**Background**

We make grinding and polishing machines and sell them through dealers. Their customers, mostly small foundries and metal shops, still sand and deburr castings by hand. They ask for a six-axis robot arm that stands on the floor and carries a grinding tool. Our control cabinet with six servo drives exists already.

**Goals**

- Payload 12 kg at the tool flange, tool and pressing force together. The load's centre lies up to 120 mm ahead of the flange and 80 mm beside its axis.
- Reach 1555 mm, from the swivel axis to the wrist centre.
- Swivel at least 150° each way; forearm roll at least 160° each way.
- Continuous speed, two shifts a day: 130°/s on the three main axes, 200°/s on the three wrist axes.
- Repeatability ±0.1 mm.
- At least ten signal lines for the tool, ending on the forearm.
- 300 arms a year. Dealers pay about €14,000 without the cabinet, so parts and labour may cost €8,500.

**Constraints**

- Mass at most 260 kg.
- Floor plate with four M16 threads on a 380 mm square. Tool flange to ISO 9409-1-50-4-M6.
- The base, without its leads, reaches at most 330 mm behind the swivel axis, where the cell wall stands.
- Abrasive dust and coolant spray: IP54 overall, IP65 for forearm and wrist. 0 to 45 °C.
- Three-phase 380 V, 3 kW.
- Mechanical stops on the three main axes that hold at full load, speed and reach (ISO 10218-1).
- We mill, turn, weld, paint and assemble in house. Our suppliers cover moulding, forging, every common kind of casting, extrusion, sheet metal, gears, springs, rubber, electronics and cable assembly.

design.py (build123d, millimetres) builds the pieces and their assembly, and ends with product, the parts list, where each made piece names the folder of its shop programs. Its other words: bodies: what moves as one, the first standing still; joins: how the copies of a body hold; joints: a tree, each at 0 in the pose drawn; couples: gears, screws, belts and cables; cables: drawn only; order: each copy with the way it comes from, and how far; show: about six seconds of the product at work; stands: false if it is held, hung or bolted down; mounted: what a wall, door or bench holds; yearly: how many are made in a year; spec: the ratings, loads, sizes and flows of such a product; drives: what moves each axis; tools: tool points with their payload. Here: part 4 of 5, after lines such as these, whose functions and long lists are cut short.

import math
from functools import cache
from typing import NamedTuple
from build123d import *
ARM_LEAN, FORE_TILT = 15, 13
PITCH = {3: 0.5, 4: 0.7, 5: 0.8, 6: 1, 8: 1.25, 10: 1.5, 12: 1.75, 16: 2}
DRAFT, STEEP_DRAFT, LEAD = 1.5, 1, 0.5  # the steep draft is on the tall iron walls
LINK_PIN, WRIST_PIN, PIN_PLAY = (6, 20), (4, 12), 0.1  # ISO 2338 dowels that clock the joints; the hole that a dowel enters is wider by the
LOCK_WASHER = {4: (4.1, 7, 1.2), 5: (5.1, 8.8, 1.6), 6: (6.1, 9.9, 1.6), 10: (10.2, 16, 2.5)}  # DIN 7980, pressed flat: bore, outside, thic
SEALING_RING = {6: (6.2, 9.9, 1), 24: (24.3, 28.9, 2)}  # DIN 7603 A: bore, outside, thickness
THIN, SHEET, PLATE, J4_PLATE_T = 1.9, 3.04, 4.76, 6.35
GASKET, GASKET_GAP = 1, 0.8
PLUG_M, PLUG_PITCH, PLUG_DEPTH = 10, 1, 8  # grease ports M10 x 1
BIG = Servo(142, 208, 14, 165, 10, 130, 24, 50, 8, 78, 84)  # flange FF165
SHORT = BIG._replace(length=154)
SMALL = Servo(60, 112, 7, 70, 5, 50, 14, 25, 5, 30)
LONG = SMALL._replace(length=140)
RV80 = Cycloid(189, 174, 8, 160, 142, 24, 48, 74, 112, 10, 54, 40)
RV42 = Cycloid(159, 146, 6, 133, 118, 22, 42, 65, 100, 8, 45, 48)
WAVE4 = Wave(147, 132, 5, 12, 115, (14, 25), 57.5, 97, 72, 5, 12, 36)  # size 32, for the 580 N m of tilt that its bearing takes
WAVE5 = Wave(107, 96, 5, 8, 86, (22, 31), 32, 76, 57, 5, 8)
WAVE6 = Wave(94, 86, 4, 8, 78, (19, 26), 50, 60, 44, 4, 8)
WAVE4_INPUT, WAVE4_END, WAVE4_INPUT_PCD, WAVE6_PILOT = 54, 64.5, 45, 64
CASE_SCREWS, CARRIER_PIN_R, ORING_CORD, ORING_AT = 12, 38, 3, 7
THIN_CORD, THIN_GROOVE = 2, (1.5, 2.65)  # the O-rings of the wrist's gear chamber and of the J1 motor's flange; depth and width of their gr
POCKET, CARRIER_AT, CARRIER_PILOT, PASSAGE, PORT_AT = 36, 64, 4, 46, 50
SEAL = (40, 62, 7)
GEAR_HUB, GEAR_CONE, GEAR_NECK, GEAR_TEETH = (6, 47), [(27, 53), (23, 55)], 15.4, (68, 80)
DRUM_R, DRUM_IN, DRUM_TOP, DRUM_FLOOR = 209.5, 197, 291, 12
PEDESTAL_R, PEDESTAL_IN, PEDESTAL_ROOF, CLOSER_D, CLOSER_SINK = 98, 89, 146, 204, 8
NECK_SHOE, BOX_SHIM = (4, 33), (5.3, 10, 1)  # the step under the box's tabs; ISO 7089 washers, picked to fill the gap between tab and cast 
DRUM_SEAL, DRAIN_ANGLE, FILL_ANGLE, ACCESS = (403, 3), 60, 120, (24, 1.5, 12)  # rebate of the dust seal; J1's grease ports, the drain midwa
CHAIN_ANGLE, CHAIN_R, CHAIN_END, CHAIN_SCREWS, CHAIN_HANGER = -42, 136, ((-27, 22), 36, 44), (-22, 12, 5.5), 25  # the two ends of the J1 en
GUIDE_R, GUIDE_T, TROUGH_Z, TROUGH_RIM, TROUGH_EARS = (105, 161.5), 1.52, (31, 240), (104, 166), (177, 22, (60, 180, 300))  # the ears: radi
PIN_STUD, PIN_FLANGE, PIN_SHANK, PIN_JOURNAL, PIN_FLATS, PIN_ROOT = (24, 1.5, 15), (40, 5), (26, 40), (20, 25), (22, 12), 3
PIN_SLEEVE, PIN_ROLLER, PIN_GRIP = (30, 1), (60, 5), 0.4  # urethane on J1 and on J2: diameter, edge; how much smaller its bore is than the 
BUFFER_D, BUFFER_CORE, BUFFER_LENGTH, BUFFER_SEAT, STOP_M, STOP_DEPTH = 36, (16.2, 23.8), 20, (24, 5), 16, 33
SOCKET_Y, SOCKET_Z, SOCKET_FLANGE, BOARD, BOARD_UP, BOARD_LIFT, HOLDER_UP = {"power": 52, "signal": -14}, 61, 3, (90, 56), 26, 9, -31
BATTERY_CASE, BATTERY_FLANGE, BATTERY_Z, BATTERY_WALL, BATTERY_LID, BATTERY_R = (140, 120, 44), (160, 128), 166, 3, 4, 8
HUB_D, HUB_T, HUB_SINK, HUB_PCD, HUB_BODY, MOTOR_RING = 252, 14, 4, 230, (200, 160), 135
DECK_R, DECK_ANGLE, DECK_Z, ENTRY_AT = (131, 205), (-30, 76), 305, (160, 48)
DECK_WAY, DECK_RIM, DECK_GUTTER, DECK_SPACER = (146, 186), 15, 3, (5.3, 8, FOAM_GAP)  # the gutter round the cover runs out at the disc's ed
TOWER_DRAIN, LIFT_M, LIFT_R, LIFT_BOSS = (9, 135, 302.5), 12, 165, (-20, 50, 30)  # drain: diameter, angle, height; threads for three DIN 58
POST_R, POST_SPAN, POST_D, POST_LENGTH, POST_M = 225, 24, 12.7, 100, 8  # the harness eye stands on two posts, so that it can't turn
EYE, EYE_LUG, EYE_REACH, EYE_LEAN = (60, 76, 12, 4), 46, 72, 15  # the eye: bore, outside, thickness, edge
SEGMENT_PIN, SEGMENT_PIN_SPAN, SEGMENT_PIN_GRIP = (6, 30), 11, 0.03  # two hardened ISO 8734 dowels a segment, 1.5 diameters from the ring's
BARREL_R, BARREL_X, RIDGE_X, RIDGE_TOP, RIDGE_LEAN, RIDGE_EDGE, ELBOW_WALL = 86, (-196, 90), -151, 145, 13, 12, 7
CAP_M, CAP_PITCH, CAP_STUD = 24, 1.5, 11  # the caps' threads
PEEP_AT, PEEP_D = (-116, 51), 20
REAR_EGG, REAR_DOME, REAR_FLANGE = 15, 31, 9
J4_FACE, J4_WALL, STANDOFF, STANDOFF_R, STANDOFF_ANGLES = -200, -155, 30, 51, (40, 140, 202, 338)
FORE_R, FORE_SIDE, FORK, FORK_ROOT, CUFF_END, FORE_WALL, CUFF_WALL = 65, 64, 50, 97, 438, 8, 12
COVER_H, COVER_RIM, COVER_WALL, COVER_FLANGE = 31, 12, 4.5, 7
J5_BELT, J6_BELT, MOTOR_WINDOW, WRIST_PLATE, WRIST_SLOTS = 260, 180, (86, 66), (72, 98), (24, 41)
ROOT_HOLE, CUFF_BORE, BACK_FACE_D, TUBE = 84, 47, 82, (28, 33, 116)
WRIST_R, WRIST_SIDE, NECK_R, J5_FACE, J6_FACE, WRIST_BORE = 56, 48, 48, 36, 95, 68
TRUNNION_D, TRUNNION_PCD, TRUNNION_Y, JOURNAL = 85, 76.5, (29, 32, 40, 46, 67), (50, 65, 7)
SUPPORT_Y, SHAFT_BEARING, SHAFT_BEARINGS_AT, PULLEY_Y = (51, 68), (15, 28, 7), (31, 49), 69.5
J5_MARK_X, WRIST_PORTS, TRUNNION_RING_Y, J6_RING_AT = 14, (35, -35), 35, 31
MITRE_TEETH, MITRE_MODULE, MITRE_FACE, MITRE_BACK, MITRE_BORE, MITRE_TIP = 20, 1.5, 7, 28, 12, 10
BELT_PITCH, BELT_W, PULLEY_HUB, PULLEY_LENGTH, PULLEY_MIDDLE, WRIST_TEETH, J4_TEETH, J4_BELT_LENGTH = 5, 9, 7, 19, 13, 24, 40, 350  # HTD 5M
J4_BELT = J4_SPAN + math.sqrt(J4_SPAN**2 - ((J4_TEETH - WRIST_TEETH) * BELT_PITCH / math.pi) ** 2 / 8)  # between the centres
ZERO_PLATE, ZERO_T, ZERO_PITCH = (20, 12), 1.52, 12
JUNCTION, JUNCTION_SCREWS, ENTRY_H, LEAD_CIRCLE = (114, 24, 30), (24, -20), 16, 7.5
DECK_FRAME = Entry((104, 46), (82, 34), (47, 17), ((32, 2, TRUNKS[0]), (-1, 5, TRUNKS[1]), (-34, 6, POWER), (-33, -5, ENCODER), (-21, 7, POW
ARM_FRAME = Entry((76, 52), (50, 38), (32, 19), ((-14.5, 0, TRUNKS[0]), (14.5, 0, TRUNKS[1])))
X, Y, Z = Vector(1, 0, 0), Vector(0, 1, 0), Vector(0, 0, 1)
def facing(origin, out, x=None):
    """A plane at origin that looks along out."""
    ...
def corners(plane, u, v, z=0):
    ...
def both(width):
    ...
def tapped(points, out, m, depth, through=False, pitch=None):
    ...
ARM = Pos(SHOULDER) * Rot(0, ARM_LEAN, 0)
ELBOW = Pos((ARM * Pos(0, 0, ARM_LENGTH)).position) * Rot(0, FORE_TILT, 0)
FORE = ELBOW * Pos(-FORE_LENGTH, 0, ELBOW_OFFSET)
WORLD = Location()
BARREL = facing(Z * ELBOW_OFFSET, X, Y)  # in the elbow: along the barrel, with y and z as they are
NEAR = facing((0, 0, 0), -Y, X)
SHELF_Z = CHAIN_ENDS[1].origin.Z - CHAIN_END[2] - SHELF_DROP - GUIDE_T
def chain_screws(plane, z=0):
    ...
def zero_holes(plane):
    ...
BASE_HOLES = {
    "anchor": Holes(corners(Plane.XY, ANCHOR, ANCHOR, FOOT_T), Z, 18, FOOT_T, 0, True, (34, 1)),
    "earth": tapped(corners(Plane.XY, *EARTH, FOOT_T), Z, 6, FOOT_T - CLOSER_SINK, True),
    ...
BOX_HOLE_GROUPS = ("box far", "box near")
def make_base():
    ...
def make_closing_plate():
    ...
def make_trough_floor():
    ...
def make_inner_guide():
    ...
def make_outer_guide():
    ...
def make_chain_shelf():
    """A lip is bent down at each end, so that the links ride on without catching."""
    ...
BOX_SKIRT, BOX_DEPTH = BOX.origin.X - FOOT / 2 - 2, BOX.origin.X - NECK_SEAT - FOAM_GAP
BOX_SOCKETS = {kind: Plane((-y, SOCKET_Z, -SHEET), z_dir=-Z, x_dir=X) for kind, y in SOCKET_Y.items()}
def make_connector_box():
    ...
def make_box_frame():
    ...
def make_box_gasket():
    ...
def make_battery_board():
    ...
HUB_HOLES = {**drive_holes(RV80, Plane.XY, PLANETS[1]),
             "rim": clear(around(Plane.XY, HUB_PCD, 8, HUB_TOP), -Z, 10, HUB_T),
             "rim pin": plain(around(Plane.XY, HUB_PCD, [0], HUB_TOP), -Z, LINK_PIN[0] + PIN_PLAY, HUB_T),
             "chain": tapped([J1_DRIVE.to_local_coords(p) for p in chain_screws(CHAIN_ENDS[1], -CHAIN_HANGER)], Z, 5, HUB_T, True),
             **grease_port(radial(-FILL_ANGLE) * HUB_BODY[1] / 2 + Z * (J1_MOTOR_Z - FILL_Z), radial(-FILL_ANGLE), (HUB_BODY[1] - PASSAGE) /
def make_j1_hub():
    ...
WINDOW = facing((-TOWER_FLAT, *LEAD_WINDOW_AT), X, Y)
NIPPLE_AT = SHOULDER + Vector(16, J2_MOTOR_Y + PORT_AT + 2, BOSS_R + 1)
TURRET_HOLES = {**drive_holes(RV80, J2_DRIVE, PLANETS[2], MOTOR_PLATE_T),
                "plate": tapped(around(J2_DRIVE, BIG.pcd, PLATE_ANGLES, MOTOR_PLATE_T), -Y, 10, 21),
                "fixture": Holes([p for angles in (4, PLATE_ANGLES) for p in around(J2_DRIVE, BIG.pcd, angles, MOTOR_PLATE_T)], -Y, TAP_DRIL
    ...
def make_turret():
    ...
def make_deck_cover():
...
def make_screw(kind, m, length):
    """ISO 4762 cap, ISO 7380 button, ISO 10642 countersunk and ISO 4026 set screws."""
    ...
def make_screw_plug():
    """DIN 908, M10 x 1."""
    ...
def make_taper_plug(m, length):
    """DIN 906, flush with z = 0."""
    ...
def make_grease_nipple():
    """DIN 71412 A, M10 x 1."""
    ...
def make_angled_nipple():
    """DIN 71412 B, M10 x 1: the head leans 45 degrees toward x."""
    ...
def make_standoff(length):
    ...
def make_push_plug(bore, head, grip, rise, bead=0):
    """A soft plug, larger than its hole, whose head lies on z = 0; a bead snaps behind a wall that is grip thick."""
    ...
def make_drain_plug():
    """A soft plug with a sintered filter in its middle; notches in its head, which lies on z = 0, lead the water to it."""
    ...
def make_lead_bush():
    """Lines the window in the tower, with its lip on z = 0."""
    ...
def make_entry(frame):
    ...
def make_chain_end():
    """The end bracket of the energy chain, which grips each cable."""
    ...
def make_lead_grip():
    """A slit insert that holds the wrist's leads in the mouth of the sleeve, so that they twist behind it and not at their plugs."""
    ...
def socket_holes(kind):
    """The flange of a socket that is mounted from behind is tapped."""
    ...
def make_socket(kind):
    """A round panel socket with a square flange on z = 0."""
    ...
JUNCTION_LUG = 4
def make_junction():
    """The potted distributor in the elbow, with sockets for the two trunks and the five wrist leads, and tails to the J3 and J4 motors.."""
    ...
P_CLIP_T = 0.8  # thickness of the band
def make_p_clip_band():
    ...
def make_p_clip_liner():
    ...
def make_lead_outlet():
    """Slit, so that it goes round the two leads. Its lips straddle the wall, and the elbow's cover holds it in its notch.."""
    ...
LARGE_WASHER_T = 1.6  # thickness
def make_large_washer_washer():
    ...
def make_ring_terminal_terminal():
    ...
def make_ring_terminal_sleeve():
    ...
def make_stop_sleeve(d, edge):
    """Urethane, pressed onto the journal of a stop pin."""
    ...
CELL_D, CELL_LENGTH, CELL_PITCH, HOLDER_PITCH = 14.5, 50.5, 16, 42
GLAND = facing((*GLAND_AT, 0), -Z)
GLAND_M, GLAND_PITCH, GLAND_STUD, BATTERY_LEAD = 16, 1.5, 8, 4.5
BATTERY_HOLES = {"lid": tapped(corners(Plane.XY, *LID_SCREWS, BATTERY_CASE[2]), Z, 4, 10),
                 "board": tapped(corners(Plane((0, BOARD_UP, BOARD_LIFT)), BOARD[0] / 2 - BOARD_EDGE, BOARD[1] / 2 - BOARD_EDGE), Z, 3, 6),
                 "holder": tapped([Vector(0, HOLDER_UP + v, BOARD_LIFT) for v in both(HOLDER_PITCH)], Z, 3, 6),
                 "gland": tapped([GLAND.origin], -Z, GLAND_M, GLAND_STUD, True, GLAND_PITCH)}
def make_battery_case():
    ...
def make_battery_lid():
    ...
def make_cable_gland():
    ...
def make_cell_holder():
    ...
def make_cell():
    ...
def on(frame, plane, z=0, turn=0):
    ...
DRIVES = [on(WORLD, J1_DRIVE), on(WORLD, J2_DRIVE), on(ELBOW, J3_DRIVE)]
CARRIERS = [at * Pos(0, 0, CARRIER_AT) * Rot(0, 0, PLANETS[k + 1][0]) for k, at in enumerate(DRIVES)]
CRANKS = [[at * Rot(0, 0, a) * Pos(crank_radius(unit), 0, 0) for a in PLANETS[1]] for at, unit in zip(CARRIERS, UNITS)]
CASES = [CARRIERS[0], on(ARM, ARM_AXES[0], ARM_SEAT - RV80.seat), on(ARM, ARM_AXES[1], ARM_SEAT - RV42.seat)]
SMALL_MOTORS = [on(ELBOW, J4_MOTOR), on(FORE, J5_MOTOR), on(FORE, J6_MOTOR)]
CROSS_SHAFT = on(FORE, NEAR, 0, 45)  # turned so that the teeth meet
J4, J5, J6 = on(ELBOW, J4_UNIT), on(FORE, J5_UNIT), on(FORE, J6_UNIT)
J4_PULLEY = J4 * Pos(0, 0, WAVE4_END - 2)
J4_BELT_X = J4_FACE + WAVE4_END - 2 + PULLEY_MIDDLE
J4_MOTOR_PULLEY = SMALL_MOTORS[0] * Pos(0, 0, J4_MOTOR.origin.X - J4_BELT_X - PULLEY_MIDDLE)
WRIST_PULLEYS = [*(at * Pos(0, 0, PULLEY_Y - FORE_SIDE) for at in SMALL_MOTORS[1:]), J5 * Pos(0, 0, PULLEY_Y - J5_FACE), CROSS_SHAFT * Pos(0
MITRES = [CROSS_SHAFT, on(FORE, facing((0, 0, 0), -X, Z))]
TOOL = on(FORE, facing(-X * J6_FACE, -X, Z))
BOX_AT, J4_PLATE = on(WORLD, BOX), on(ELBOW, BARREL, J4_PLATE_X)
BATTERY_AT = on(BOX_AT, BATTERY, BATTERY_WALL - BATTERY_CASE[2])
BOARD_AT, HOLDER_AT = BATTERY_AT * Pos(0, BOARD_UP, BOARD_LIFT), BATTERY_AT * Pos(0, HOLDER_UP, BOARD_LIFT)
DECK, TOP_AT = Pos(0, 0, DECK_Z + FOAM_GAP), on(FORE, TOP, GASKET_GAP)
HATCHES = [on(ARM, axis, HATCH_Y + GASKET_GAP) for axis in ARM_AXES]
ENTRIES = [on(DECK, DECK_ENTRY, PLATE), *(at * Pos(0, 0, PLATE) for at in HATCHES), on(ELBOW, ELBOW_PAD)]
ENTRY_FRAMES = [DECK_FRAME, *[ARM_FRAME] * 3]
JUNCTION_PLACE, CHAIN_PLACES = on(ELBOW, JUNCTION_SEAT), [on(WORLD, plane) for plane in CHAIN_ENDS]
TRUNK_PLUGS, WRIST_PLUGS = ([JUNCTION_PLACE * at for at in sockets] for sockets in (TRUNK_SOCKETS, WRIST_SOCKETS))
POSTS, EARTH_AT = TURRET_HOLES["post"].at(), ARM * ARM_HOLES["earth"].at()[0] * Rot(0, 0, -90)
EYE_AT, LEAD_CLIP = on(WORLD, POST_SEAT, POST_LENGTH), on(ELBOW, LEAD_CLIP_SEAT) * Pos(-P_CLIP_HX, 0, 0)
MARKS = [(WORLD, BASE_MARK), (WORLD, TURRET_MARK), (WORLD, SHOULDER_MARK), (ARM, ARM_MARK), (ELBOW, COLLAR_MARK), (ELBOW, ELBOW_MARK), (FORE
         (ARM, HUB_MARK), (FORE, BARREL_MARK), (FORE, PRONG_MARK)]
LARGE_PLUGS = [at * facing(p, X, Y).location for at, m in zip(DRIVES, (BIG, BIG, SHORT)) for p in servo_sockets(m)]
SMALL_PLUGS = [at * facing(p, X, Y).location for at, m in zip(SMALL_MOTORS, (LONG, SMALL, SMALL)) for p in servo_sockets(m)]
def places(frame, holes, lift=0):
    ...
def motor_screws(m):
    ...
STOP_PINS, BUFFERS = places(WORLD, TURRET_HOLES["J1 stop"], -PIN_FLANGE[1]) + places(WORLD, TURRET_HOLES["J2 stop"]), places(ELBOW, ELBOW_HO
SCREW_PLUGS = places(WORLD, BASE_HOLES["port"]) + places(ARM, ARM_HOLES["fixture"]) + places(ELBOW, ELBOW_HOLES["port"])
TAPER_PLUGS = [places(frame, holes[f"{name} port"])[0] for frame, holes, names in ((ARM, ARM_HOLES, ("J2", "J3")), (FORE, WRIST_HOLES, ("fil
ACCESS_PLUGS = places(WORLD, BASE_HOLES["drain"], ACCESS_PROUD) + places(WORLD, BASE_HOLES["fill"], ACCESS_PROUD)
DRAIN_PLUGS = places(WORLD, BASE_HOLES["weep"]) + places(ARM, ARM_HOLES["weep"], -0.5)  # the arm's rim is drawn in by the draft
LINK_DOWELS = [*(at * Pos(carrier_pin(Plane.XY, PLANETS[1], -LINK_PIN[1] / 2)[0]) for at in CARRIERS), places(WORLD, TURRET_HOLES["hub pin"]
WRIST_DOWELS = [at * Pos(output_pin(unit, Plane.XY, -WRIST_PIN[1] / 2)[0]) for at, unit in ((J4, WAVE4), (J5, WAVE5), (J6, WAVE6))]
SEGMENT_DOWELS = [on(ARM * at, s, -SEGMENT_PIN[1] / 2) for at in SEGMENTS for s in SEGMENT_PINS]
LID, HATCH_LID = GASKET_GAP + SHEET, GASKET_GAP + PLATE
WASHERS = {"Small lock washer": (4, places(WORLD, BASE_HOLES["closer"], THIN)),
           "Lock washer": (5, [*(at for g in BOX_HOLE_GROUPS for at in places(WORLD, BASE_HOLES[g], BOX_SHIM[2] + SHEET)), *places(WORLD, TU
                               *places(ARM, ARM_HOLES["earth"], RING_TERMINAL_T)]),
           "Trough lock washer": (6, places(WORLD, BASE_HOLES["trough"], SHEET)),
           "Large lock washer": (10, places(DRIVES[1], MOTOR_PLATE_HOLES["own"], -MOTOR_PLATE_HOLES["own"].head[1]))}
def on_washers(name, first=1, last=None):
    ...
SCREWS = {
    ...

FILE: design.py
    "Hub screw": ("ISO4762", 10, 30, places(WORLD, TURRET_HOLES["hub"], HUB_T)),
    "Large motor screw": ("ISO4762", 10, 30, places(DRIVES[0], motor_screws(BIG)) + places(DRIVES[2], motor_screws(BIG))),
    "J2 motor screw": ("ISO4762", 10, 50, places(DRIVES[1], motor_screws(BIG))),
    "Motor plate screw": ("ISO4762", 10, 25, on_washers("Large lock washer")),
    "Input gear screw": ("ISO4762", 6, 45, [at * Pos(0, 0, GEAR_TEETH[1] + SEALING_RING[6][2]) for at in DRIVES]),
    "Stop screw": ("ISO4762", STOP_M, 50, [at * Pos(0, 0, BUFFER_LENGTH) for at in BUFFERS]),
    "Lifting thread screw": ("ISO4026", LIFT_M, 12, places(WORLD, TURRET_HOLES["lift"], -0.5) + places(WORLD, TURRET_HOLES["shoulder lift"], -0.5)),  # they fill the threads while the eye bolts are out
    "Deck screw": ("ISO7380", 5, 20, on_washers("Lock washer", 7, 13)),
    "Chain screw": ("ISO4762", 5, 45, [at * Pos(p) for at in CHAIN_PLACES for p in chain_screws(Plane.XY, CHAIN_END[2] - CHAIN_SCREWS[2])]),
    "Entry screw": ("ISO4762", 4, 25, [at * Pos(p) for at, frame in zip(ENTRIES, ENTRY_FRAMES) for p in corners(Plane.XY, *frame.screws, ENTRY_H)]),
    "Elbow junction screw": ("ISO4762", 4, 12, places(ELBOW, ELBOW_HOLES["junction"], JUNCTION_LUG)),
    "Lead clip screw": ("ISO4762", 5, 10, places(ELBOW, ELBOW_HOLES["clip"], 2 * P_CLIP_T + 0.2)),
    "Gauge thread screw": ("ISO7380", 8, 10, places(ELBOW, ELBOW_HOLES["gauge"])),
    "Harness eye screw": ("ISO4762", 6, 25, [at * Pos(0, 0, POST_LENGTH + EYE[2] + LARGE_WASHER_T) for at in POSTS]),
    "Hatch screw": ("ISO4762", 5, 16, on_washers("Lock washer", 14, 25)),
    "Segment screw": ("ISO10642", 6, 30, [at for seg in SEGMENTS for h in SEGMENT_HOLES for at in places(ARM * seg, h, -0.2)]),
    "Zero plate screw": ("ISO7380", 3, 6, [at for frame, plane in MARKS for at in places(frame, zero_holes(plane), ZERO_T)]),
    "J4 reducer screw": ("ISO4762", 5, 25, places(ELBOW, ELBOW_HOLES["J4"], WAVE4.flange[1] - WAVE4.flange[0])),
    "J4 pulley screw": ("ISO4762", 4, 22, places(J4, INPUT_THREADS, PULLEY_LENGTH - 2)),
    "J4 plate screw": ("ISO4762", 5, 16, places(J4, STANDOFF_THREADS, STANDOFF + J4_PLATE_T)),
    "Small motor screw": ("ISO4762", 5, 12, [at for motor in SMALL_MOTORS for at in places(motor, motor_screws(SMALL))]),
    "Set screw": ("ISO4026", 4, 6, [*(places(at, set_thread("pulley", SMALL.shaft), -0.51)[0] for at in (J4_MOTOR_PULLEY, *WRIST_PULLEYS)), *(places(at, set_thread("mitre", MITRE_BORE), -0.01)[0] for at in MITRES)]),
    "Elbow cover screw": ("ISO4762", 5, 20, places(ELBOW, ELBOW_HOLES["rear"], GASKET_GAP + REAR_FLANGE)),
    "Forearm screw": ("ISO4762", 5, 20, places(J4, wave_threads(WAVE4), CUFF_WALL)),
    "Prong screw": ("ISO4762", 5, 16, [at for name in ("far", "near") for at in places(FORE, FORE_HOLES[f"prong {name}"], SUPPORT_FLANGE - PRONG_SEAT)]),
    "Wrist plate screw": ("ISO4762", 4, 12, [at for name in ("far", "near") for at in places(FORE, FORE_HOLES[f"plate {name}"], PLATE)]),
    "Side cover screw": ("ISO4762", 4, 16, [at for name in ("far", "near") for at in places(FORE, FORE_HOLES[f"cover {name}"], GASKET_GAP + COVER_FLANGE)]),
    "Top plate screw": ("ISO4762", 4, 12, places(FORE, FORE_HOLES["top"], LID)),
    "Wrist screw": ("ISO4762", 5, 16, places(J5, wave_threads(WAVE5), WRIST_WALL)),
    "Trunnion screw": ("ISO4762", 4, 16, places(FORE, WRIST_HOLES["trunnion"], TRUNNION_Y[3] - TRUNNION_Y[2])),
    "J6 reducer screw": ("ISO4762", 4, 16, places(FORE, WRIST_HOLES["J6"], WAVE6.flange[1] - WAVE6.flange[0])),
    "Tool flange screw": ("ISO4762", 4, 20, places(TOOL, TOOL_HOLES["own"], -TOOL_HOLES["own"].head[1])),
}


def screws(name):
    kind, m, length, spots = SCREWS[name]
    return [at * make_screw(kind, m, length) for at in spots]


def washers(name):
    m, spots = WASHERS[name]
    return [at * make_ring(*LOCK_WASHER[m]) for at in spots]


if __name__ == "__main__":
    assembly = Compound(children=[
        WORLD * make_base(),  # Base-1
        Pos(0, 0, CLOSER_SINK - THIN) * make_closing_plate(),  # Closing plate-1
        *[at * make_push_plug(12, 20, 8, 3) for at in places(WORLD, BASE_HOLES["dowel"])],  # Dowel hole plug
        *[at * make_drain_plug() for at in DRAIN_PLUGS],  # Drain plug
        BOX_AT * make_connector_box(),  # Connector box-1
        BOX_AT * Pos(0, 0, BOX_DEPTH - SHEET) * make_box_frame(),  # Box frame-1
        BOX_AT * Pos(0, 0, BOX_DEPTH) * make_box_gasket(),  # Box gasket-1
        *[at * make_ring(*BOX_SHIM) for g in BOX_HOLE_GROUPS for at in places(WORLD, BASE_HOLES[g])],  # Box shim
        on(BOX_AT, BOX_SOCKETS["power"], -SHEET - SOCKET_FLANGE) * make_socket("power"),  # Power socket-1
        on(BOX_AT, BOX_SOCKETS["signal"], -SHEET - SOCKET_FLANGE) * make_socket("signal"),  # Signal socket-1
        *[at * make_taper_plug(ACCESS[0], ACCESS[2]) for at in ACCESS_PLUGS],  # Access plug
        Pos(0, 0, DRUM_TOP - DRUM_SEAL[1]) * make_dust_seal(),  # Dust seal-1
        Pos(0, 0, TROUGH_Z[0]) * make_trough_floor(),  # Trough floor-1
        Pos(0, 0, TROUGH_Z[0] + SHEET) * make_inner_guide(),  # Inner guide-1
        Pos(0, 0, TROUGH_Z[0] + SHEET) * make_outer_guide(),  # Outer guide-1
        Pos(0, 0, SHELF_Z) * make_chain_shelf(),  # Chain shelf-1
        *[at * make_chain_end() for at in CHAIN_PLACES],  # Chain end
        *[at * make_standoff(CHAIN_HANGER) for at in places(DRIVES[0], HUB_HOLES["chain"])],  # Chain hanger
        BATTERY_AT * make_battery_case(),  # Battery case-1
        BATTERY_AT * Pos(0, 0, BATTERY_CASE[2]) * make_battery_lid(),  # Battery lid-1
        on(BATTERY_AT, GLAND) * make_cable_gland(),  # Cable gland-1
        BOARD_AT * make_battery_board(),  # Battery board-1
        HOLDER_AT * make_cell_holder(),  # Cell holder-1
        *[on(HOLDER_AT, facing((0, v, 9), X)) * make_cell() for v in both(CELL_PITCH)],  # Encoder cell
        WORLD * make_turret(),  # Turret-1
        on(WORLD, WINDOW) * make_lead_bush(),  # Lead bush-1
        DRIVES[0] * make_j1_hub(),  # J1 hub-1
        DRIVES[0] * Pos(0, 0, THIN_GROOVE[0] / 2) * make_o_ring(MOTOR_RING, THIN_CORD),  # Motor O-ring-1
        DRIVES[1] * make_j2_motor_plate(),  # J2 motor plate-1
        Pos(0, 0, DECK_Z) * make_deck_gasket(),  # Deck gasket-1
        *[at * make_ring(*DECK_SPACER) for at in places(WORLD, TURRET_HOLES["deck"])],  # Deck spacer
        DECK * make_deck_cover(),  # Deck cover-1
        ENTRIES[0] * make_entry(DECK_FRAME),  # Deck entry-1
        *[at * make_entry(ARM_FRAME) for at in ENTRIES[1:3]],  # Arm entry
        ENTRIES[3] * make_entry(ARM_FRAME),  # Elbow entry-1
        JUNCTION_PLACE * make_junction(),  # Harness junction-1
        TRUNK_PLUGS[0] * make_motor_plug(TRUNK_PLUG[0]),  # Power trunk plug-1
        TRUNK_PLUGS[1] * make_motor_plug(TRUNK_PLUG[1]),  # Signal trunk plug-1
        *[at * make_motor_plug(WRIST_PLUG) for at in WRIST_PLUGS],  # Wrist lead plug
        LEAD_CLIP * make_p_clip_band(),  # Lead clip-1
        LEAD_CLIP * make_p_clip_liner(),  # Lead clip liner-1
        on(ELBOW, OUTLET_SEAT) * make_lead_outlet(),  # Lead outlet-1
        EARTH_AT * make_ring_terminal_terminal(),  # Earth terminal-1
        EARTH_AT * make_ring_terminal_sleeve(),  # Earth terminal sleeve-1
        *[at * make_harness_post() for at in POSTS],  # Harness post
        EYE_AT * make_harness_eye(),  # Harness eye-1
        *[at * Pos(0, 0, POST_LENGTH + EYE[2]) * make_large_washer_washer() for at in POSTS],  # Harness eye washer
        *[at * make_cycloid_case(RV80) for at in CASES[:2]],  # Large reducer case
        *[at * make_cycloid_carrier(RV80) for at in CARRIERS[:2]],  # Large reducer carrier
        *[at * make_cycloid_crank(RV80) for at in CRANKS[0] + CRANKS[1]],  # Large reducer crank
        *[at * Pos(0, 0, RV80.seat + ORING_AT) * make_o_ring(RV80.spigot - 5) for at in CASES[:2]],  # Large O-ring
        CASES[2] * make_cycloid_case(RV42),  # Small reducer case-1
        CARRIERS[2] * make_cycloid_carrier(RV42),  # Small reducer carrier-1
        *[at * make_cycloid_crank(RV42) for at in CRANKS[2]],  # Small reducer crank
        CASES[2] * Pos(0, 0, RV42.seat + ORING_AT) * make_o_ring(RV42.spigot - 5),  # Small O-ring-1
        *[at * make_input_gear() for at in DRIVES],  # Input gear
        *[at * Pos(0, 0, GEAR_TEETH[1]) * make_ring(*SEALING_RING[6]) for at in DRIVES],  # Gear sealing ring
        *[at * Pos(0, 0, POCKET + 1) * make_seal(*SEAL) for at in DRIVES],  # Input seal
        *[at * make_servo_housing(BIG) for at in DRIVES[:2]],  # Large motor housing
        *[at * make_servo_stator(BIG) for at in DRIVES[:2]],  # Large motor stator
        *[at * make_servo_rotor(BIG) for at in DRIVES[:2]],  # Large motor rotor
        *[at * make_servo_brake(BIG) for at in DRIVES[:2]],  # Large motor brake
        *[at * make_servo_encoder(BIG) for at in DRIVES[:2]],  # Large motor encoder
        DRIVES[2] * make_servo_housing(SHORT),  # J3 motor housing-1
        DRIVES[2] * make_servo_stator(SHORT),  # J3 motor stator-1
        DRIVES[2] * make_servo_rotor(SHORT),  # J3 motor rotor-1
        DRIVES[2] * make_servo_brake(SHORT),  # J3 motor brake-1
        DRIVES[2] * make_servo_encoder(SHORT),  # J3 motor encoder-1
        *[at * make_motor_plug(LARGE_PLUG[0]) for at in LARGE_PLUGS[::2]],  # Large motor plug
        *[at * make_motor_plug(LARGE_PLUG[1]) for at in LARGE_PLUGS[1::2]],  # Large encoder plug
        DRIVES[2] * Pos(0, 0, POCKET - PLATE) * make_pressure_ring(),  # Pressure ring-1
        *[at * make_dowel(*LINK_PIN) for at in LINK_DOWELS],  # Link dowel

        *[at * make_dowel(*WRIST_PIN) for at in WRIST_DOWELS],  # Wrist dowel
        *[at * make_dowel(*SEGMENT_PIN) for at in SEGMENT_DOWELS],  # Segment dowel
        *[at * make_stop_pin() for at in STOP_PINS],  # Stop pin
        STOP_PINS[0] * Pos(0, 0, PIN_NECK) * make_stop_sleeve(*PIN_SLEEVE),  # Stop sleeve-1
        *[at * Pos(0, 0, PIN_NECK) * make_stop_sleeve(*PIN_ROLLER) for at in STOP_PINS[1:]],  # Stop roller
        *[at * Pos(0, 0, -BUFFER_SEAT[1]) * make_ring(*BUFFER_CORE, BUFFER_LENGTH + BUFFER_SEAT[1]) for at in BUFFERS],  # Stop buffer core
        *[at * Pos(0, 0, 1) * make_ring(BUFFER_CORE[1], BUFFER_D, BUFFER_LENGTH - 2) for at in BUFFERS],  # Stop buffer
        *[at * make_screw_plug() for at in SCREW_PLUGS],  # Grease plug
        *[at * make_taper_plug(PLUG_M, PLUG_DEPTH) for at in TAPER_PLUGS],  # Taper plug
        Pos(NIPPLE_AT) * Rot(0, 0, 180) * make_angled_nipple(),  # Angled grease nipple-1
        places(DRIVES[0], HUB_HOLES["port"])[0] * make_grease_nipple(),  # Grease nipple-1
        ARM * make_lower_arm(),  # Lower arm-1
        *[at * Pos(0, 0, -GASKET_GAP) * make_hatch_gasket() for at in HATCHES],  # Hatch gasket
        *[at * make_arm_hatch() for at in HATCHES],  # Arm hatch
        *[ARM * at * make_stop_segment() for at in SEGMENTS],  # Stop segment
        *[on(frame, plane) * make_zero_plate() for frame, plane in MARKS],  # Zero plate
        ELBOW * make_elbow_housing(),  # Elbow housing-1
        on(ELBOW, BARREL, BARREL_X[1]) * make_elbow_gasket(),  # Elbow gasket-1
        on(ELBOW, BARREL, BARREL_X[1] + GASKET_GAP) * make_elbow_cover(),  # Elbow cover-1
        *[at * make_ring(*SEALING_RING[CAP_M]) for at in places(ELBOW, ELBOW_HOLES["cap"])],  # Cap sealing ring
        *[at * make_top_cap() for at in places(ELBOW, ELBOW_HOLES["cap"], SEALING_RING[CAP_M][2])],  # Top cap
        on(ELBOW, PEEP) * make_push_plug(PEEP_D, 27, ELBOW_WALL, 2, 0.6),  # Belt inspection plug-1
        J4 * make_wave_housing(WAVE4),  # J4 reducer housing-1
        J4 * make_wave_output(WAVE4),  # J4 reducer output-1
        J4 * make_wave_input(WAVE4),  # J4 reducer wave generator-1
        J4_PULLEY * make_pulley(J4_TEETH, False, True),  # J4 hollow pulley-1
        J4_MOTOR_PULLEY * make_pulley(WRIST_TEETH, True),  # J4 motor pulley-1
        on(ELBOW, facing(BARREL.origin, X, Z), J4_BELT_X) * make_belt(J4_TEETH, J4_BELT),  # J4 belt-1
        *[at * make_standoff(STANDOFF) for at in places(J4, STANDOFF_THREADS)],  # J4 standoff
        J4_PLATE * make_j4_motor_plate(),  # J4 motor plate-1
        SMALL_MOTORS[0] * make_servo_housing(LONG),  # J4 motor housing-1
        SMALL_MOTORS[0] * make_servo_stator(LONG),  # J4 motor stator-1
        SMALL_MOTORS[0] * make_servo_rotor(LONG),  # J4 motor rotor-1
        SMALL_MOTORS[0] * make_servo_brake(LONG),  # J4 motor brake-1
        SMALL_MOTORS[0] * make_servo_encoder(LONG),  # J4 motor encoder-1
        *[at * make_motor_plug(SMALL_PLUG[0]) for at in SMALL_PLUGS[::2]],  # Small motor plug
        *[at * make_motor_plug(SMALL_PLUG[1]) for at in SMALL_PLUGS[1::2]],  # Small encoder plug
        FORE * make_forearm(),  # Forearm-1
        J4 * make_cable_sleeve(),  # Cable sleeve-1
        J4 * Pos(0, 0, 4 - CUFF_WALL) * make_lead_grip(),  # Lead grip-1
        on(FORE, facing(X * FORK_ROOT, -X)) * make_push_plug(ROOT_HOLE, ROOT_HOLE + 6, FORE_WALL, 2, 1),  # Fork plug-1
        *[on(FORE, side) * make_side_gasket() for side in SIDES],  # Side gasket
        *[on(FORE, side, GASKET_GAP) * make_side_cover() for side in SIDES],  # Side cover
        on(FORE, TOP) * make_top_gasket(),  # Top gasket-1
        TOP_AT * make_top_plate(),  # Top plate-1
        TOP_AT * Pos(0, 0, SHEET) * make_socket("user"),  # User socket-1
        *[at * make_wrist_motor_plate() for at in SMALL_MOTORS[1:]],  # Wrist motor plate
        *[at * make_servo_housing(SMALL) for at in SMALL_MOTORS[1:]],  # Wrist motor housing
        *[at * make_servo_stator(SMALL) for at in SMALL_MOTORS[1:]],  # Wrist motor stator
        *[at * make_servo_rotor(SMALL) for at in SMALL_MOTORS[1:]],  # Wrist motor rotor
        *[at * make_servo_brake(SMALL) for at in SMALL_MOTORS[1:]],  # Wrist motor brake
        *[at * make_servo_encoder(SMALL) for at in SMALL_MOTORS[1:]],  # Wrist motor encoder
        *[at * make_pulley(WRIST_TEETH, True) for at in WRIST_PULLEYS[:2]],  # Wrist pulley
        *[at * make_pulley(WRIST_TEETH, False) for at in WRIST_PULLEYS[2:]],  # Driven pulley
        on(FORE, SIDES[0], PULLEY_Y + PULLEY_MIDDLE - FORE_SIDE) * make_belt(WRIST_TEETH, J5_BELT),  # J5 belt-1
        on(FORE, SIDES[1], PULLEY_Y + PULLEY_MIDDLE - FORE_SIDE) * make_belt(WRIST_TEETH, J6_BELT),  # J6 belt-1
        J5 * make_wave_housing(WAVE5),  # J5 reducer housing-1
        J5 * make_wave_output(WAVE5),  # J5 reducer output-1
        J5 * make_wave_input(WAVE5),  # J5 reducer wave generator-1
        FORE * make_wrist_body(),  # Wrist body-1
        on(FORE, NEAR) * make_wrist_trunnion(),  # Wrist trunnion-1
        on(FORE, NEAR) * make_bearing_support(),  # Bearing support-1
        on(FORE, NEAR, SUPPORT_Y[0]) * make_seal(*JOURNAL),  # Prong seal-1
        on(FORE, NEAR, SUPPORT_Y[0] + JOURNAL[2]) * make_bearing_ring(JOURNAL, True),  # Prong bearing inner ring-1
        on(FORE, NEAR, SUPPORT_Y[0] + JOURNAL[2]) * make_bearing_ring(JOURNAL, False),  # Prong bearing outer ring-1
        CROSS_SHAFT * make_cross_shaft(),  # Cross shaft-1
        *[on(FORE, NEAR, s) * make_bearing_ring(SHAFT_BEARING, True) for s in SHAFT_BEARINGS_AT],  # Shaft bearing inner ring
        *[on(FORE, NEAR, s) * make_bearing_ring(SHAFT_BEARING, False) for s in SHAFT_BEARINGS_AT],  # Shaft bearing outer ring
        on(FORE, NEAR, CLIP_AT) * make_circlip(),  # Circlip-1
        on(FORE, NEAR, TRUNNION_Y[-1] - LEAD) * Rot(180, 0, 0) * make_seal(*SHAFT_BEARING),  # Shaft seal-1
        on(FORE, NEAR, TRUNNION_RING_Y) * make_o_ring(WRIST_BORE - 2 * THIN_GROOVE[0], THIN_CORD),  # Trunnion O-ring-1
        J6 * Pos(0, 0, J6_RING_AT) * make_o_ring(WAVE6_PILOT - 2 * THIN_GROOVE[0], THIN_CORD),  # J6 O-ring-1
        CROSS_SHAFT * Pos(0, 0, MITRE_KEY_AT) * make_key(MITRE_BORE),  # Mitre key-1
        CROSS_SHAFT * Pos(0, 0, PULLEY_KEY_AT) * make_key(SMALL.shaft),  # Pulley key-1
        *[at * make_mitre_gear() for at in MITRES],  # Mitre gear
        J6 * make_wave_housing(WAVE6),  # J6 reducer housing-1
        J6 * make_wave_output(WAVE6),  # J6 reducer output-1
        J6 * make_wave_input(WAVE6),  # J6 reducer wave generator-1
        TOOL * make_tool_flange(),  # Tool flange-1
        *washers("Small lock washer"),  # Small lock washer
        *washers("Lock washer"),  # Lock washer
        *washers("Trough lock washer"),  # Trough lock washer
        *washers("Large lock washer"),  # Large lock washer
        *screws("Closing plate screw"),  # Closing plate screw
        *screws("Earth screw"),  # Earth screw
        *screws("Arm earth screw"),  # Arm earth screw
        *screws("Trough screw"),  # Trough screw
        *screws("Box screw"),  # Box screw
        *screws("Socket screw"),  # Socket screw
        *screws("Battery case screw"),  # Battery case screw
        *screws("Battery lid screw"),  # Battery lid screw
        *screws("Holder screw"),  # Holder screw
        *screws("Board screw"),  # Board screw
        *screws("Large case screw"),  # Large case screw
        *screws("Small case screw"),  # Small case screw
        *screws("Large carrier screw"),  # Large carrier screw
        *screws("Small carrier screw"),  # Small carrier screw
        *screws("Hub screw"),  # Hub screw
        *screws("Large motor screw"),  # Large motor screw
        *screws("J2 motor screw"),  # J2 motor screw
        *screws("Motor plate screw"),  # Motor plate screw
        *screws("Input gear screw"),  # Input gear screw
        *screws("Stop screw"),  # Stop screw
        *screws("Lifting thread screw"),  # Lifting thread screw
        *screws("Deck screw"),  # Deck screw
        *screws("Chain screw"),  # Chain screw
        *screws("Entry screw"),  # Entry screw
        *screws("Elbow junction screw"),  # Elbow junction screw
        *screws("Lead clip screw"),  # Lead clip screw
        *screws("Gauge thread screw"),  # Gauge thread screw
        *screws("Harness eye screw"),  # Harness eye screw
        *screws("Hatch screw"),  # Hatch screw
        *screws("Segment screw"),  # Segment screw
        *screws("Zero plate screw"),  # Zero plate screw
        *screws("J4 reducer screw"),  # J4 reducer screw
        *screws("J4 pulley screw"),  # J4 pulley screw
        *screws("J4 plate screw"),  # J4 plate screw
        *screws("Small motor screw"),  # Small motor screw
        *screws("Set screw"),  # Set screw
        *screws("Elbow cover screw"),  # Elbow cover screw
        *screws("Forearm screw"),  # Forearm screw
        *screws("Prong screw"),  # Prong screw
        *screws("Wrist plate screw"),  # Wrist plate screw
        *screws("Side cover screw"),  # Side cover screw
        *screws("Top plate screw"),  # Top plate screw
        *screws("Wrist screw"),  # Wrist screw
        *screws("Trunnion screw"),  # Trunnion screw
        *screws("J6 reducer screw"),  # J6 reducer screw
        *screws("Tool flange screw"),  # Tool flange screw
    ])


# ================================================================ product
BLUE, BUFFER = "#3f94dc paint", "buffer bush 36 x 16.2 x 25, urethane 95 Shore A bonded to a steel core"
P_CLIP, RING_TERMINAL = "P-clip 22 mm with long legs, band 12 wide, rubber-lined steel, M5", "crimp ring terminal M5, blue, 1.5-2.5 mm2"
MOTOR_PULLEY = "timing pulley HTD 5M, 24 teeth, 9 mm belt, flanged, bore 14, keyway"


def made(folder, material, finish, **more):
    return {"folder": folder, "material": material, "finish": finish, **more}


def bought(name, material, finish, grams, holes=(), threads=(), **more):
    threads = [*threads, *(t for h in holes for t in h.threads())]
    return {"bought": name, "material": material, "finish": finish, "grams": grams, **({"threads": threads} if threads else {}), **more}


def stud(d, pitch, length):
    return [{"male": True, "d": d, "pitch": pitch, "from": [0, 0, 0], "to": [0, 0, -length]}]


MOTOR_PARTS = ("housing", "stator", "rotor", "brake", "encoder")


def servo(piece, m, rating, brake, grams):
    name = f"AC servo motor, {m.side} frame, {rating}, 3000 rpm, with 24 V brake {brake} N m and 17 bit absolute encoder"
    looks = (("aluminium", "#8a8d8a paint", 0.27), ("steel", "copper", 0.38), ("steel", "bright steel", 0.22), ("steel", "black steel", 0.12), ("PC", "green plastic", 0.01))
    return {f"{piece} {part}": bought(name, material, finish, round(grams * share), [shaft_thread(m)] * (part == "rotor" and bool(m.cap)), socket_threads(m) * (part == "housing")) for part, (material, finish, share) in zip(MOTOR_PARTS, looks)}


def cycloid(piece, unit, rating, grams):
    name = f"cycloidal reducer, two-stage, hardened gears, angular main bearings, {rating}, 121 to 1"
    return {f"{piece} case": bought(name, "alloy steel", "blackened steel", round(0.45 * grams)),
            f"{piece} carrier": bought(name, "alloy steel", "grey steel", round(0.43 * grams), [carrier_threads(unit)]),
            f"{piece} crank": bought(name, "case-hardened steel 16MnCr5", "bright steel", round(0.04 * grams))}


def wave(piece, unit, kind, grams):
    name = f"strain wave reducer, {kind}, with crossed roller bearing and seals"
    housing, output, generator = (round(share * grams) for share in ((0.66, 0.18, 0.16) if unit.bore else (0.6, 0.25, 0.15)))
    return {f"{piece} housing": bought(name, "alloy steel", "grey steel", housing, [STANDOFF_THREADS] * bool(unit.bore)),
            f"{piece} output": bought(name, "bearing steel", "grey steel", output, [wave_threads(unit)]),
            f"{piece} wave generator": bought(name, "alloy steel", "bright steel", generator, [INPUT_THREADS] * bool(unit.bore))}


def belt(teeth, centres):
    length = BELT_PITCH * round(2 * centres / BELT_PITCH + (teeth + WRIST_TEETH) / 2)
    return bought(f"timing belt HTD 5M, 5 mm pitch, {BELT_W} wide, endless, {length} long", "rubber", "black rubber", round(length * 0.031), flexible=True)


# The foundry anneals the iron castings and brings the aluminium ones to T6 before they are machined; their routes leave that out
PIECES = {
    "Base": made("base", "ductile iron", BLUE),
    "Closing plate": made("closing_plate", "steel DC01", BLUE),
    "Connector box": made("connector_box", "steel DC01", BLUE),
    "Battery board": made("battery_board", "FR4", "green"),
    "Turret": made("turret", "ductile iron", BLUE),
    "J1 hub": made("j1_hub", "ductile iron", BLUE),
    "J2 motor plate": made("j2_motor_plate", "aluminium 6061-T6", BLUE),
    "Deck gasket": made("deck_gasket", "foam", "black rubber"),
    "Deck cover": made("deck_cover", "steel DC01", BLUE),
    "Harness post": made("harness_post", "free-cutting steel 11SMnPb30", "zinc steel", threads=stud(POST_M, PITCH[POST_M], POST_STUD)),
    "Input gear": made("input_gear", "case-hardening steel 16MnCr5", "bright steel"),
    "Lower arm": made("lower_arm", "aluminium A356", BLUE),
    "Hatch gasket": made("hatch_gasket", "rubber NBR", "black rubber"),
    "Arm hatch": made("arm_hatch", "aluminium 5052-H32", BLUE),
    "Stop segment": made("stop_segment", "mild steel S235", "blackened steel"),
    "Zero plate": made("zero_plate", "stainless steel 304", "stainless steel"),
    "Elbow housing": made("elbow_housing", "aluminium A356", BLUE),
    "Elbow gasket": made("elbow_gasket", "rubber NBR", "black rubber"),
    "Elbow cover": made("elbow_cover", "aluminium A356", BLUE),
    "Top cap": made("top_cap", "aluminium 6061-T6", BLUE, threads=stud(CAP_M, CAP_PITCH, CAP_STUD)),
    "J4 motor plate": made("j4_motor_plate", "mild steel S235", "zinc steel"),
    "Forearm": made("forearm", "aluminium A356", BLUE),
    "Cable sleeve": made("cable_sleeve", "acetal (POM)", "white plastic"),
    "Side gasket": made("side_gasket", "rubber NBR", "black rubber"),
    "Side cover": made("side_cover", "aluminium A356", BLUE),
    "Top gasket": made("top_gasket", "rubber NBR", "black rubber"),
    "Top plate": made("top_plate", "aluminium 5052-H32", "aluminium"),
    "Wrist motor plate": made("wrist_motor_plate", "mild steel S235", "zinc steel"),
    "Wrist body": made("wrist_body", "aluminium A356", BLUE),
    "Wrist trunnion": made("wrist_trunnion", "steel C45", "blackened steel"),
    "Bearing support": made("bearing_support", "steel C45", "blackened steel"),
    "Cross shaft": made("cross_shaft", "alloy steel 42CrMo4", "bright steel"),
    "Tool flange": made("tool_flange", "steel C45", "blackened steel"),
    "Box frame": made("box_frame", "steel DC01", BLUE),
    "Box gasket": made("box_gasket", "foam", "black rubber"),
    "Pressure ring": made("pressure_ring", "steel C45", "blackened steel"),
    "Trough floor": made("trough_floor", "steel DC01", "zinc steel"),
    "Inner guide": made("inner_guide", "steel DC01", "zinc steel"),
    "Outer guide": made("outer_guide", "steel DC01", "zinc steel"),
    "Chain shelf": made("chain_shelf", "steel DC01", "zinc steel"),
    "Stop pin": made("stop_pin", "structural steel S355", "zinc steel", threads=stud(*PIN_STUD)),
    "Harness eye": made("harness_eye", "acetal (POM)", "black plastic"),
    **servo("Large motor", BIG, "2.4 kW, 7.7 N m", 16, 12500),
    **servo("J3 motor", SHORT, "1.5 kW, 5 N m", 8, 8500),
    **servo("J4 motor", LONG, "400 W, 1.27 N m", 1.5, 1700),
    **servo("Wrist motor", SMALL, "200 W, 0.64 N m", 1.3, 1250),
    **cycloid("Large reducer", RV80, "size 80, 784 N m", 9300),
    **cycloid("Small reducer", RV42, "size 42, 412 N m", 6300),
    **wave("J4 reducer", WAVE4, "hollow unit 32, 30 to 1, 54 N m, bore 36", 4500),
    **wave("J5 reducer", WAVE5, "flat unit 25, 80 to 1, 63 N m", 1300),
    **wave("J6 reducer", WAVE6, "shaft unit 17, 80 to 1, 22 N m", 1100),
    "J4 hollow pulley": bought("timing pulley HTD 5M, 40 teeth, 9 mm belt, no flanges, bore 36, six holes", "aluminium 6061", "aluminium", 85),
    "J4 motor pulley": bought(MOTOR_PULLEY, "aluminium 6061", "aluminium", 40, [set_thread("pulley", SMALL.shaft)]),
    "Wrist pulley": bought(MOTOR_PULLEY, "aluminium 6061", "aluminium", 40, [set_thread("pulley", SMALL.shaft)]),
    "Driven pulley": bought("timing pulley HTD 5M, 24 teeth, 9 mm belt, no flanges, bore 14, keyway", "aluminium 6061", "aluminium", 37, [set_thread("pulley", SMALL.shaft)]),
    "J4 belt": belt(J4_TEETH, J4_BELT), "J5 belt": belt(WRIST_TEETH, J5_BELT), "J6 belt": belt(WRIST_TEETH, J6_BELT),
    "Mitre gear": bought("mitre gear, module 1.5, 20 teeth, case-hardened and lapped, bore 12, keyway", "case-hardening steel 16MnCr5", "grey steel", 50, [set_thread("mitre", MITRE_BORE)]),
    "Mitre key": bought("parallel key DIN 6885 A 4 x 4 x 12", "steel C45", "bright steel", 1.4),
    "Pulley key": bought("parallel key DIN 6885 A 5 x 5 x 14", "steel C45", "bright steel", 2.5),
    "Shaft bearing inner ring": {"bought": "BEARING 6902"}, "Shaft bearing outer ring": {"bought": "BEARING 6902"},
    "Prong bearing inner ring": bought("thin section bearing 50 x 65 x 7, radial, 6.1 kN, sealed", "bearing steel", "bright steel", 20),
    "Prong bearing outer ring": bought("thin section bearing 50 x 65 x 7, radial, 6.1 kN, sealed", "bearing steel", "bright steel", 32),
    "Circlip": bought("bore circlip DIN 472 28 x 1.2", "spring steel", "black steel", 1.8, flexible=True),
    "Input seal": bought("rotary shaft seal 40 x 62 x 7, type A, fkm", "rubber FKM", "black rubber", 27),
    "Prong seal": bought("rotary shaft seal 50 x 65 x 7, type A, nbr", "rubber NBR", "black rubber", 20),
    "Large O-ring": {"bought": "ORING 155x3"}, "Small O-ring": {"bought": "ORING 128x3"},
    "Box shim": {"bought": "ISO7089 M5"},
    "Trunnion O-ring": {"bought": "ORING 65x2"}, "J6 O-ring": {"bought": "ORING 61x2"}, "Motor O-ring": {"bought": f"ORING {MOTOR_RING}x{THIN_CORD}"},
    "Harness eye washer": bought("large or penny washer ISO7093 M6, 18 x 1.6, zinc steel", "mild steel", "zinc steel", 2.79),
    "Deck spacer": bought("round spacer M5 x 4, bore 5.3, outside 8, steel", "steel", "zinc steel", 0.9),
    "Shaft seal": bought("rotary shaft seal 15 x 28 x 7, type A, fkm", "rubber FKM", "black rubber", 6),
    "Dust seal": bought("axial face seal 395 x 403 x 5, nbr", "rubber NBR", "black rubber", 22),
    **{name: {"bought": f"ISO2338 {d}x{length}"} for name, (d, length) in (("Link dowel", LINK_PIN), ("Wrist dowel", WRIST_PIN))},
    "Segment dowel": bought("hardened dowel pin 6 m6 x 30, steel, ISO 8734", "hardened steel, 60 HRC", "ground steel", 6.66),
    "Stop buffer core": bought(BUFFER, "steel C45", "zinc steel", 47), "Stop buffer": bought(BUFFER, "TPU", "black rubber", 12),
    "Stop sleeve": bought("urethane bush 30 x 20 x 25, 95 Shore A", "TPU", "black rubber", 12),
    "Stop roller": bought("urethane bush 60 x 20 x 25, 95 Shore A", "TPU", "black rubber", 73),
    "Gear sealing ring": bought("sealing ring DIN 7603 A 6 x 10 x 1", "copper", "copper", 0.4),
    "Cap sealing ring": bought("sealing ring DIN 7603 A 24 x 29 x 2", "aluminium", "aluminium", 1),
    "Grease plug": bought("screw plug DIN 908 M10 x 1, with sealant", "steel", "black steel", 7, threads=stud(PLUG_M, PLUG_PITCH, PLUG_DEPTH)),
    "Taper plug": bought("taper screw plug DIN906 M10x1, steel, hexagon socket 5", "steel", "black steel", 4, threads=stud(PLUG_M, PLUG_PITCH, PLUG_DEPTH)),
    "Access plug": bought("taper screw plug DIN906 M24x1.5, steel, hexagon socket 12", "steel", "black steel", 36, threads=stud(*ACCESS)),
    "Grease nipple": bought("grease nipple DIN 71412 A M10 x 1", "brass", "brass", 8, threads=stud(PLUG_M, PLUG_PITCH, 5.5)),
    "Angled grease nipple": bought("grease nipple DIN 71412 B M10 x 1, 45 degrees", "brass", "brass", 10, threads=stud(PLUG_M, PLUG_PITCH, 5.5)),
    **{name: bought(f"male-female hexagon standoff M5 x {length} + 7, 8 across flats, steel", "steel", "zinc steel", round(0.42 * length), [tapped([Z * length], Z, 5, 11)], stud(5, 0.8, 7))
       for name, length in (("J4 standoff", STANDOFF), ("Chain hanger", CHAIN_HANGER))},
    "Dowel hole plug": bought("push-in sealing plug 12", "rubber NBR", "dark grey rubber", 1),
    "Drain plug": bought("push-in drain plug 10, with sintered filter, IP54", "rubber NBR", "black rubber", 2),
    "Belt inspection plug": bought("push-in sealing plug 20", "silicone", "white plastic", 2),
    "Fork plug": bought("push-in sealing plug 84", "rubber NBR", "black rubber", 26),
    "Deck entry": bought("split cable entry frame 104 x 46, six sealing inserts with strain relief, two with a holder for conduit NW 20, IP65", "PA6-GF30", "black plastic", 80),
    "Arm entry": bought("split cable entry frame 76 x 52, two sealing inserts with strain relief and holder for conduit NW 20, IP65", "PA6-GF30", "black plastic", 65),
    "Elbow entry": bought("split cable entry frame 76 x 52, two sealing inserts with strain relief and holder for conduit NW 20, IP65", "PA6-GF30", "black plastic", 65),
    "Chain end": bought("end bracket with strain relief, for a rotary energy chain 43", "PA6-GF30", "black plastic", 70),
    "Lead grip": bought("slit multi-hole grommet insert 28, five holes", "rubber NBR", "black rubber", 9),
    "Lead bush": bought("oblong rubber cable bush 48 x 40 x 26", "rubber NBR", "black rubber", 12),
    "Lead clip": bought(P_CLIP, "zinc steel", "zinc steel", 8.2), "Lead clip liner": bought(P_CLIP, "rubber", "black rubber", 2.3, flexible=True),
    "Lead outlet": bought("slit two-hole grommet insert 35 x 18 x 14, for 10 and 6.5, with strain relief", "rubber NBR", "black rubber", 7),
    "Earth terminal": bought(RING_TERMINAL, "copper, tinned", "tin", 0.76), "Earth terminal sleeve": bought(RING_TERMINAL, "pvc", "blue plastic", 0.09),
    "Harness junction": bought("potted harness distributor 114 x 24 x 30, with seven latching sockets, four tails and two lugs", "PA6-GF30", "black plastic", 140),
    "Power trunk plug": bought("latching plug 30 x 22, 24 poles, 400 V 13 A, keyed, with strain relief", "PA6", "black plastic", 18),
    "Signal trunk plug": bought("latching plug 26 x 18, 36 poles, screened, keyed, with strain relief", "PA6", "black plastic", 12),
    "Wrist lead plug": bought("latching plug 16 x 9, to 12 poles, 400 V 3 A, each with its own coding key", "PA6", "black plastic", 3),
    "Power socket": bought("circular flange socket MIL-DTL-5015, shell 36, 48 poles, 500 V 13 A, keyed, IP67, with earth contact, rear mounting with gasket", "aluminium", "nickel", 150, [socket_holes("power")]),
    "Signal socket": bought("circular flange socket MIL-DTL-5015, shell 28, 37 poles, keyed, IP67, rear mounting with gasket", "aluminium", "nickel", 95, [socket_holes("signal")]),
    "User socket": bought("circular flange socket, shell 19, 12 poles, 24 V 2 A, keyed, IP67 mated and unmated, with flange gasket", "aluminium", "nickel", 18),
    "Large motor plug": bought("angled motor plug M23, 400 V 28 A, keyed", "zinc", "nickel", 70, [tapped([Vector()], -Z, LARGE_PLUG[0].thread, PLUG_GRIP, pitch=1)]),
    "Large encoder plug": bought("angled encoder plug M17, 9 poles, keyed", "zinc", "nickel", 55, [tapped([Vector()], -Z, LARGE_PLUG[1].thread, PLUG_GRIP, pitch=1)]),
    "Small motor plug": bought("flat latching motor plug, 6 poles, 400 V 6 A, keyed, IP67", "PA6", "black plastic", 7),
    "Small encoder plug": bought("flat latching encoder plug, 7 poles, keyed, IP67", "PA6", "black plastic", 4),
    "Battery case": bought("flush-mount sealed enclosure 140 x 120 x 44, IP66, with gasketed flange and brass inserts", "PA6-GF30", "grey plastic", 200, BATTERY_HOLES.values()),
    "Battery lid": bought("enclosure lid 140 x 120 x 4, with its seal", "PA6-GF30", "grey plastic", 85),
    "Cable gland": bought("cable gland M16 x 1.5, IP68, with a slit insert that passes the plug", "PA6", "grey plastic", 7, threads=stud(GLAND_M, GLAND_PITCH, GLAND_STUD)),
    "Cell holder": bought("battery holder 2 x AA, separate leads to one 4-pole plug", "PP", "black plastic", 12),
    "Encoder cell": bought("lithium cell ER14505, 3.6 V 2.4 Ah, primary", "steel", "purple plastic", 18),
    **{name: bought(f"lock washer DIN 7980, for M{m}", "spring steel", "black steel", round(m**3 / 400, 2)) for name, (m, _) in WASHERS.items()},
    **{name: {"bought": f"{kind} M{m}x{length}"} for name, (kind, m, length, _) in SCREWS.items()},
}


def some(name, first=1, last=None):
    """The copies first to last of a piece; of a screw, to the end of its list."""
    return [f"{name}-{k}" for k in range(first, (last or (len(SCREWS[name][3]) if name in SCREWS else first)) + 1)]


def one(*names):
    return [name if name[-1].isdigit() else f"{name}-1" for name in names]


def motor(piece, k=1, parts=MOTOR_PARTS):
    return [f"{piece} {part}-{k}" for part in parts]


def fixed(piece, k=1):
    return motor(piece, k, [part for part in MOTOR_PARTS if part != "rotor"])


def plugs(size, *motors):
    return [f"{size} {kind} plug-{k}" for k in motors for kind in ("motor", "encoder")]


def mark(k):
    return [f"Zero plate-{k}", *some("Zero plate screw", 2 * k - 1, 2 * k)]


CRANK_COPIES = [some("Large reducer crank", 1, 3), some("Large reducer crank", 4, 6), some("Small reducer crank", 1, 3)]
CASE_COPIES = one("Large reducer case-1", "Large reducer case-2", "Small reducer case")
CARRIER_COPIES = one("Large reducer carrier-1", "Large reducer carrier-2", "Small reducer carrier")
MAIN_MOTORS = [("Large motor", 1), ("Large motor", 2), ("J3 motor", 1)]
WAVE_PARTS = ("housing", "output", "wave generator")

BODIES = {
    "base": one("Base"),
    "turret": [*one("Turret", "J1 hub", "J2 motor plate", "Deck gasket", "Deck cover", "Deck entry", "Harness eye", "Grease nipple", "Angled grease nipple", "Motor O-ring", "Stop sleeve", "Lead bush", "Chain end-2", "Link dowel-4"), *CARRIER_COPIES[:2],
               *fixed("Large motor", 1), *fixed("Large motor", 2), *plugs("Large", 1, 2), *(c for name in ("Input seal", "Harness post", "Harness eye washer", "Harness eye screw", "Chain hanger", "Link dowel", "Stop roller") for c in some(name, 1, 2)), *some("Stop pin", 1, 3), *mark(2), *mark(3),
               *some("Large carrier screw"), *some("Hub screw"), *some("Large motor screw", 1, 4), *some("J2 motor screw"), *some("Motor plate screw"), *some("Deck screw"), *some("Entry screw", 1, 4),
               *some("Chain screw", 3), *some("Lifting thread screw"), *some("Deck spacer", 1, 7), *some("Lock washer", 7, 13), *some("Large lock washer", 1, 2)],
    "lower arm": [*one("Lower arm", "Large O-ring-2", "Small O-ring", "Earth terminal", "Earth terminal sleeve", "Arm earth screw", "Drain plug-3"), *CASE_COPIES[1:], *(c for name in ("Hatch gasket", "Arm hatch", "Arm entry", "Stop segment", "Taper plug") for c in some(name, 1, 2)),
                  *some("Segment dowel", 1, 4), *some("Grease plug", 2, 3), *mark(4), *mark(9), *some("Large case screw", 13), *some("Small case screw"), *some("Hatch screw"), *some("Lock washer", 14, 26), *some("Segment screw"), *some("Entry screw", 5, 12)],

    "elbow": [*one("Elbow housing", "Elbow gasket", "Elbow cover", "Belt inspection plug", "Elbow entry", "Harness junction", "Pressure ring", "Link dowel-3", "Input seal-3", "Grease plug-4", "J4 reducer housing", "J4 motor plate", "J4 belt"), CARRIER_COPIES[2],
              *fixed("J3 motor"), *fixed("J4 motor"), *plugs("Large", 3), *plugs("Small", 1), *some("Top cap", 1, 2), *some("J4 standoff", 1, 4), *some("Cap sealing ring", 1, 2), *mark(5), *mark(6),
              *one("Power trunk plug", "Signal trunk plug", "Lead clip", "Lead clip liner", "Lead clip screw", "Lead outlet", "Gauge thread screw"), *some("Wrist lead plug", 1, 5), *some("Stop buffer core", 1, 2), *some("Stop buffer", 1, 2), *some("Stop screw"),
              *some("Small carrier screw"), *some("Large motor screw", 5), *some("Entry screw", 13), *some("Elbow junction screw"), *some("J4 reducer screw"), *some("J4 plate screw"), *some("Small motor screw", 1, 4), *some("Elbow cover screw")],
    "forearm": [*one("Forearm", "J4 reducer output", "Wrist dowel", "Cable sleeve", "Lead grip", "Fork plug", "Top gasket", "Top plate", "User socket", "J5 reducer housing", "Bearing support", "Prong seal", "Prong bearing outer ring", "J5 belt", "J6 belt"),
                *(c for name in ("Side gasket", "Side cover", "Wrist motor plate") for c in some(name, 1, 2)), *fixed("Wrist motor", 1), *fixed("Wrist motor", 2), *plugs("Small", 2, 3), *mark(7), *mark(11),
                *some("Forearm screw"), *some("Prong screw"), *some("Wrist plate screw"), *some("Side cover screw"), *some("Top plate screw"), *some("Socket screw", 9), *some("Small motor screw", 5)],
    "wrist": [*one("Wrist body", "J5 reducer output", "Wrist dowel-2", "Wrist trunnion", "Trunnion O-ring", "Prong bearing inner ring", "Circlip", "Shaft seal", "J6 reducer housing", "J6 O-ring"), *some("Shaft bearing outer ring", 1, 2),
              *some("Taper plug", 3, 4), *some("Wrist screw"), *some("Trunnion screw"), *some("J6 reducer screw"), *mark(8), *mark(10)],
    "flange": [*one("Tool flange", "J6 reducer output", "Wrist dowel-3"), *some("Tool flange screw")],
    **{f"J{k + 1} rotor": [*motor(*m, ["rotor"]), f"Input gear-{k + 1}", f"Gear sealing ring-{k + 1}", f"Input gear screw-{k + 1}"] for k, m in enumerate(MAIN_MOTORS)},
    **{f"J{k + 1} crank {i + 1}": [c] for k, copies in enumerate(CRANK_COPIES) for i, c in enumerate(copies)},
    "J4 input": [*one("J4 reducer wave generator", "J4 hollow pulley"), *some("J4 pulley screw")],
    "J4 rotor": one("J4 motor rotor", "J4 motor pulley", "Set screw-1"),
    "J5 input": one("J5 reducer wave generator", "Driven pulley-1", "Set screw-4"),
    "J5 rotor": one("Wrist motor rotor-1", "Wrist pulley-1", "Set screw-2"),
    "J6 input": one("J6 reducer wave generator", "Mitre gear-2", "Set screw-7"),
    "cross shaft": [*one("Cross shaft", "Mitre gear-1", "Mitre key", "Pulley key", "Driven pulley-2", "Set screw-5", "Set screw-6"), *some("Shaft bearing inner ring", 1, 2)],
    "J6 rotor": one("Wrist motor rotor-2", "Wrist pulley-2", "Set screw-3"),
}


def point(frame, *p):
    return [round(v, 3) for v in (frame * Pos(*p)).position]


def way(frame, v=Z):
    return [round(c, 6) for c in (frame * Pos(v)).position - frame.position]


def hinge(name, parent, body, frame, span=None, axis=Z):
    return {"name": name, "type": "hinge", "on": parent, "moves": body, "at": point(frame, 0, 0, 0), "axis": way(frame, axis), **({"range": list(span)} if span else {})}


J2_POSED, J3_POSED = -90 - ARM_LEAN, 180 + ARM_LEAN - FORE_TILT
CARRIER_BODIES = ("turret", "turret", "elbow")
JOINTS = [
    hinge("J1", "base", "turret", WORLD, (-168, 168)),
    hinge("J2", "turret", "lower arm", ARM, (-170 - J2_POSED, 75 - J2_POSED), -Y),
    hinge("J3", "lower arm", "elbow", ELBOW, (40 - J3_POSED, 265 - J3_POSED), -Y),
    hinge("J4", "elbow", "forearm", J4, (-180, 180)),
    hinge("J5", "forearm", "wrist", J5, (-118, 118)),
    hinge("J6", "wrist", "flange", J6, (-360, 360)),
    *(hinge(f"J{k + 1} rotor", CARRIER_BODIES[k], f"J{k + 1} rotor", at) for k, at in enumerate(DRIVES)),
    *(hinge(f"J{k + 1} crank {i + 1}", CARRIER_BODIES[k], f"J{k + 1} crank {i + 1}", at) for k in range(3) for i, at in enumerate(CRANKS[k])),
    hinge("J4 input", "elbow", "J4 input", J4), hinge("J4 rotor", "elbow", "J4 rotor", SMALL_MOTORS[0], None, -Z),
    hinge("J5 input", "forearm", "J5 input", J5), hinge("J5 rotor", "forearm", "J5 rotor", SMALL_MOTORS[1]),
    hinge("J6 input", "wrist", "J6 input", J6), hinge("cross shaft", "wrist", "cross shaft", CROSS_SHAFT), hinge("J6 rotor", "forearm", "J6 rotor", SMALL_MOTORS[2]),
]
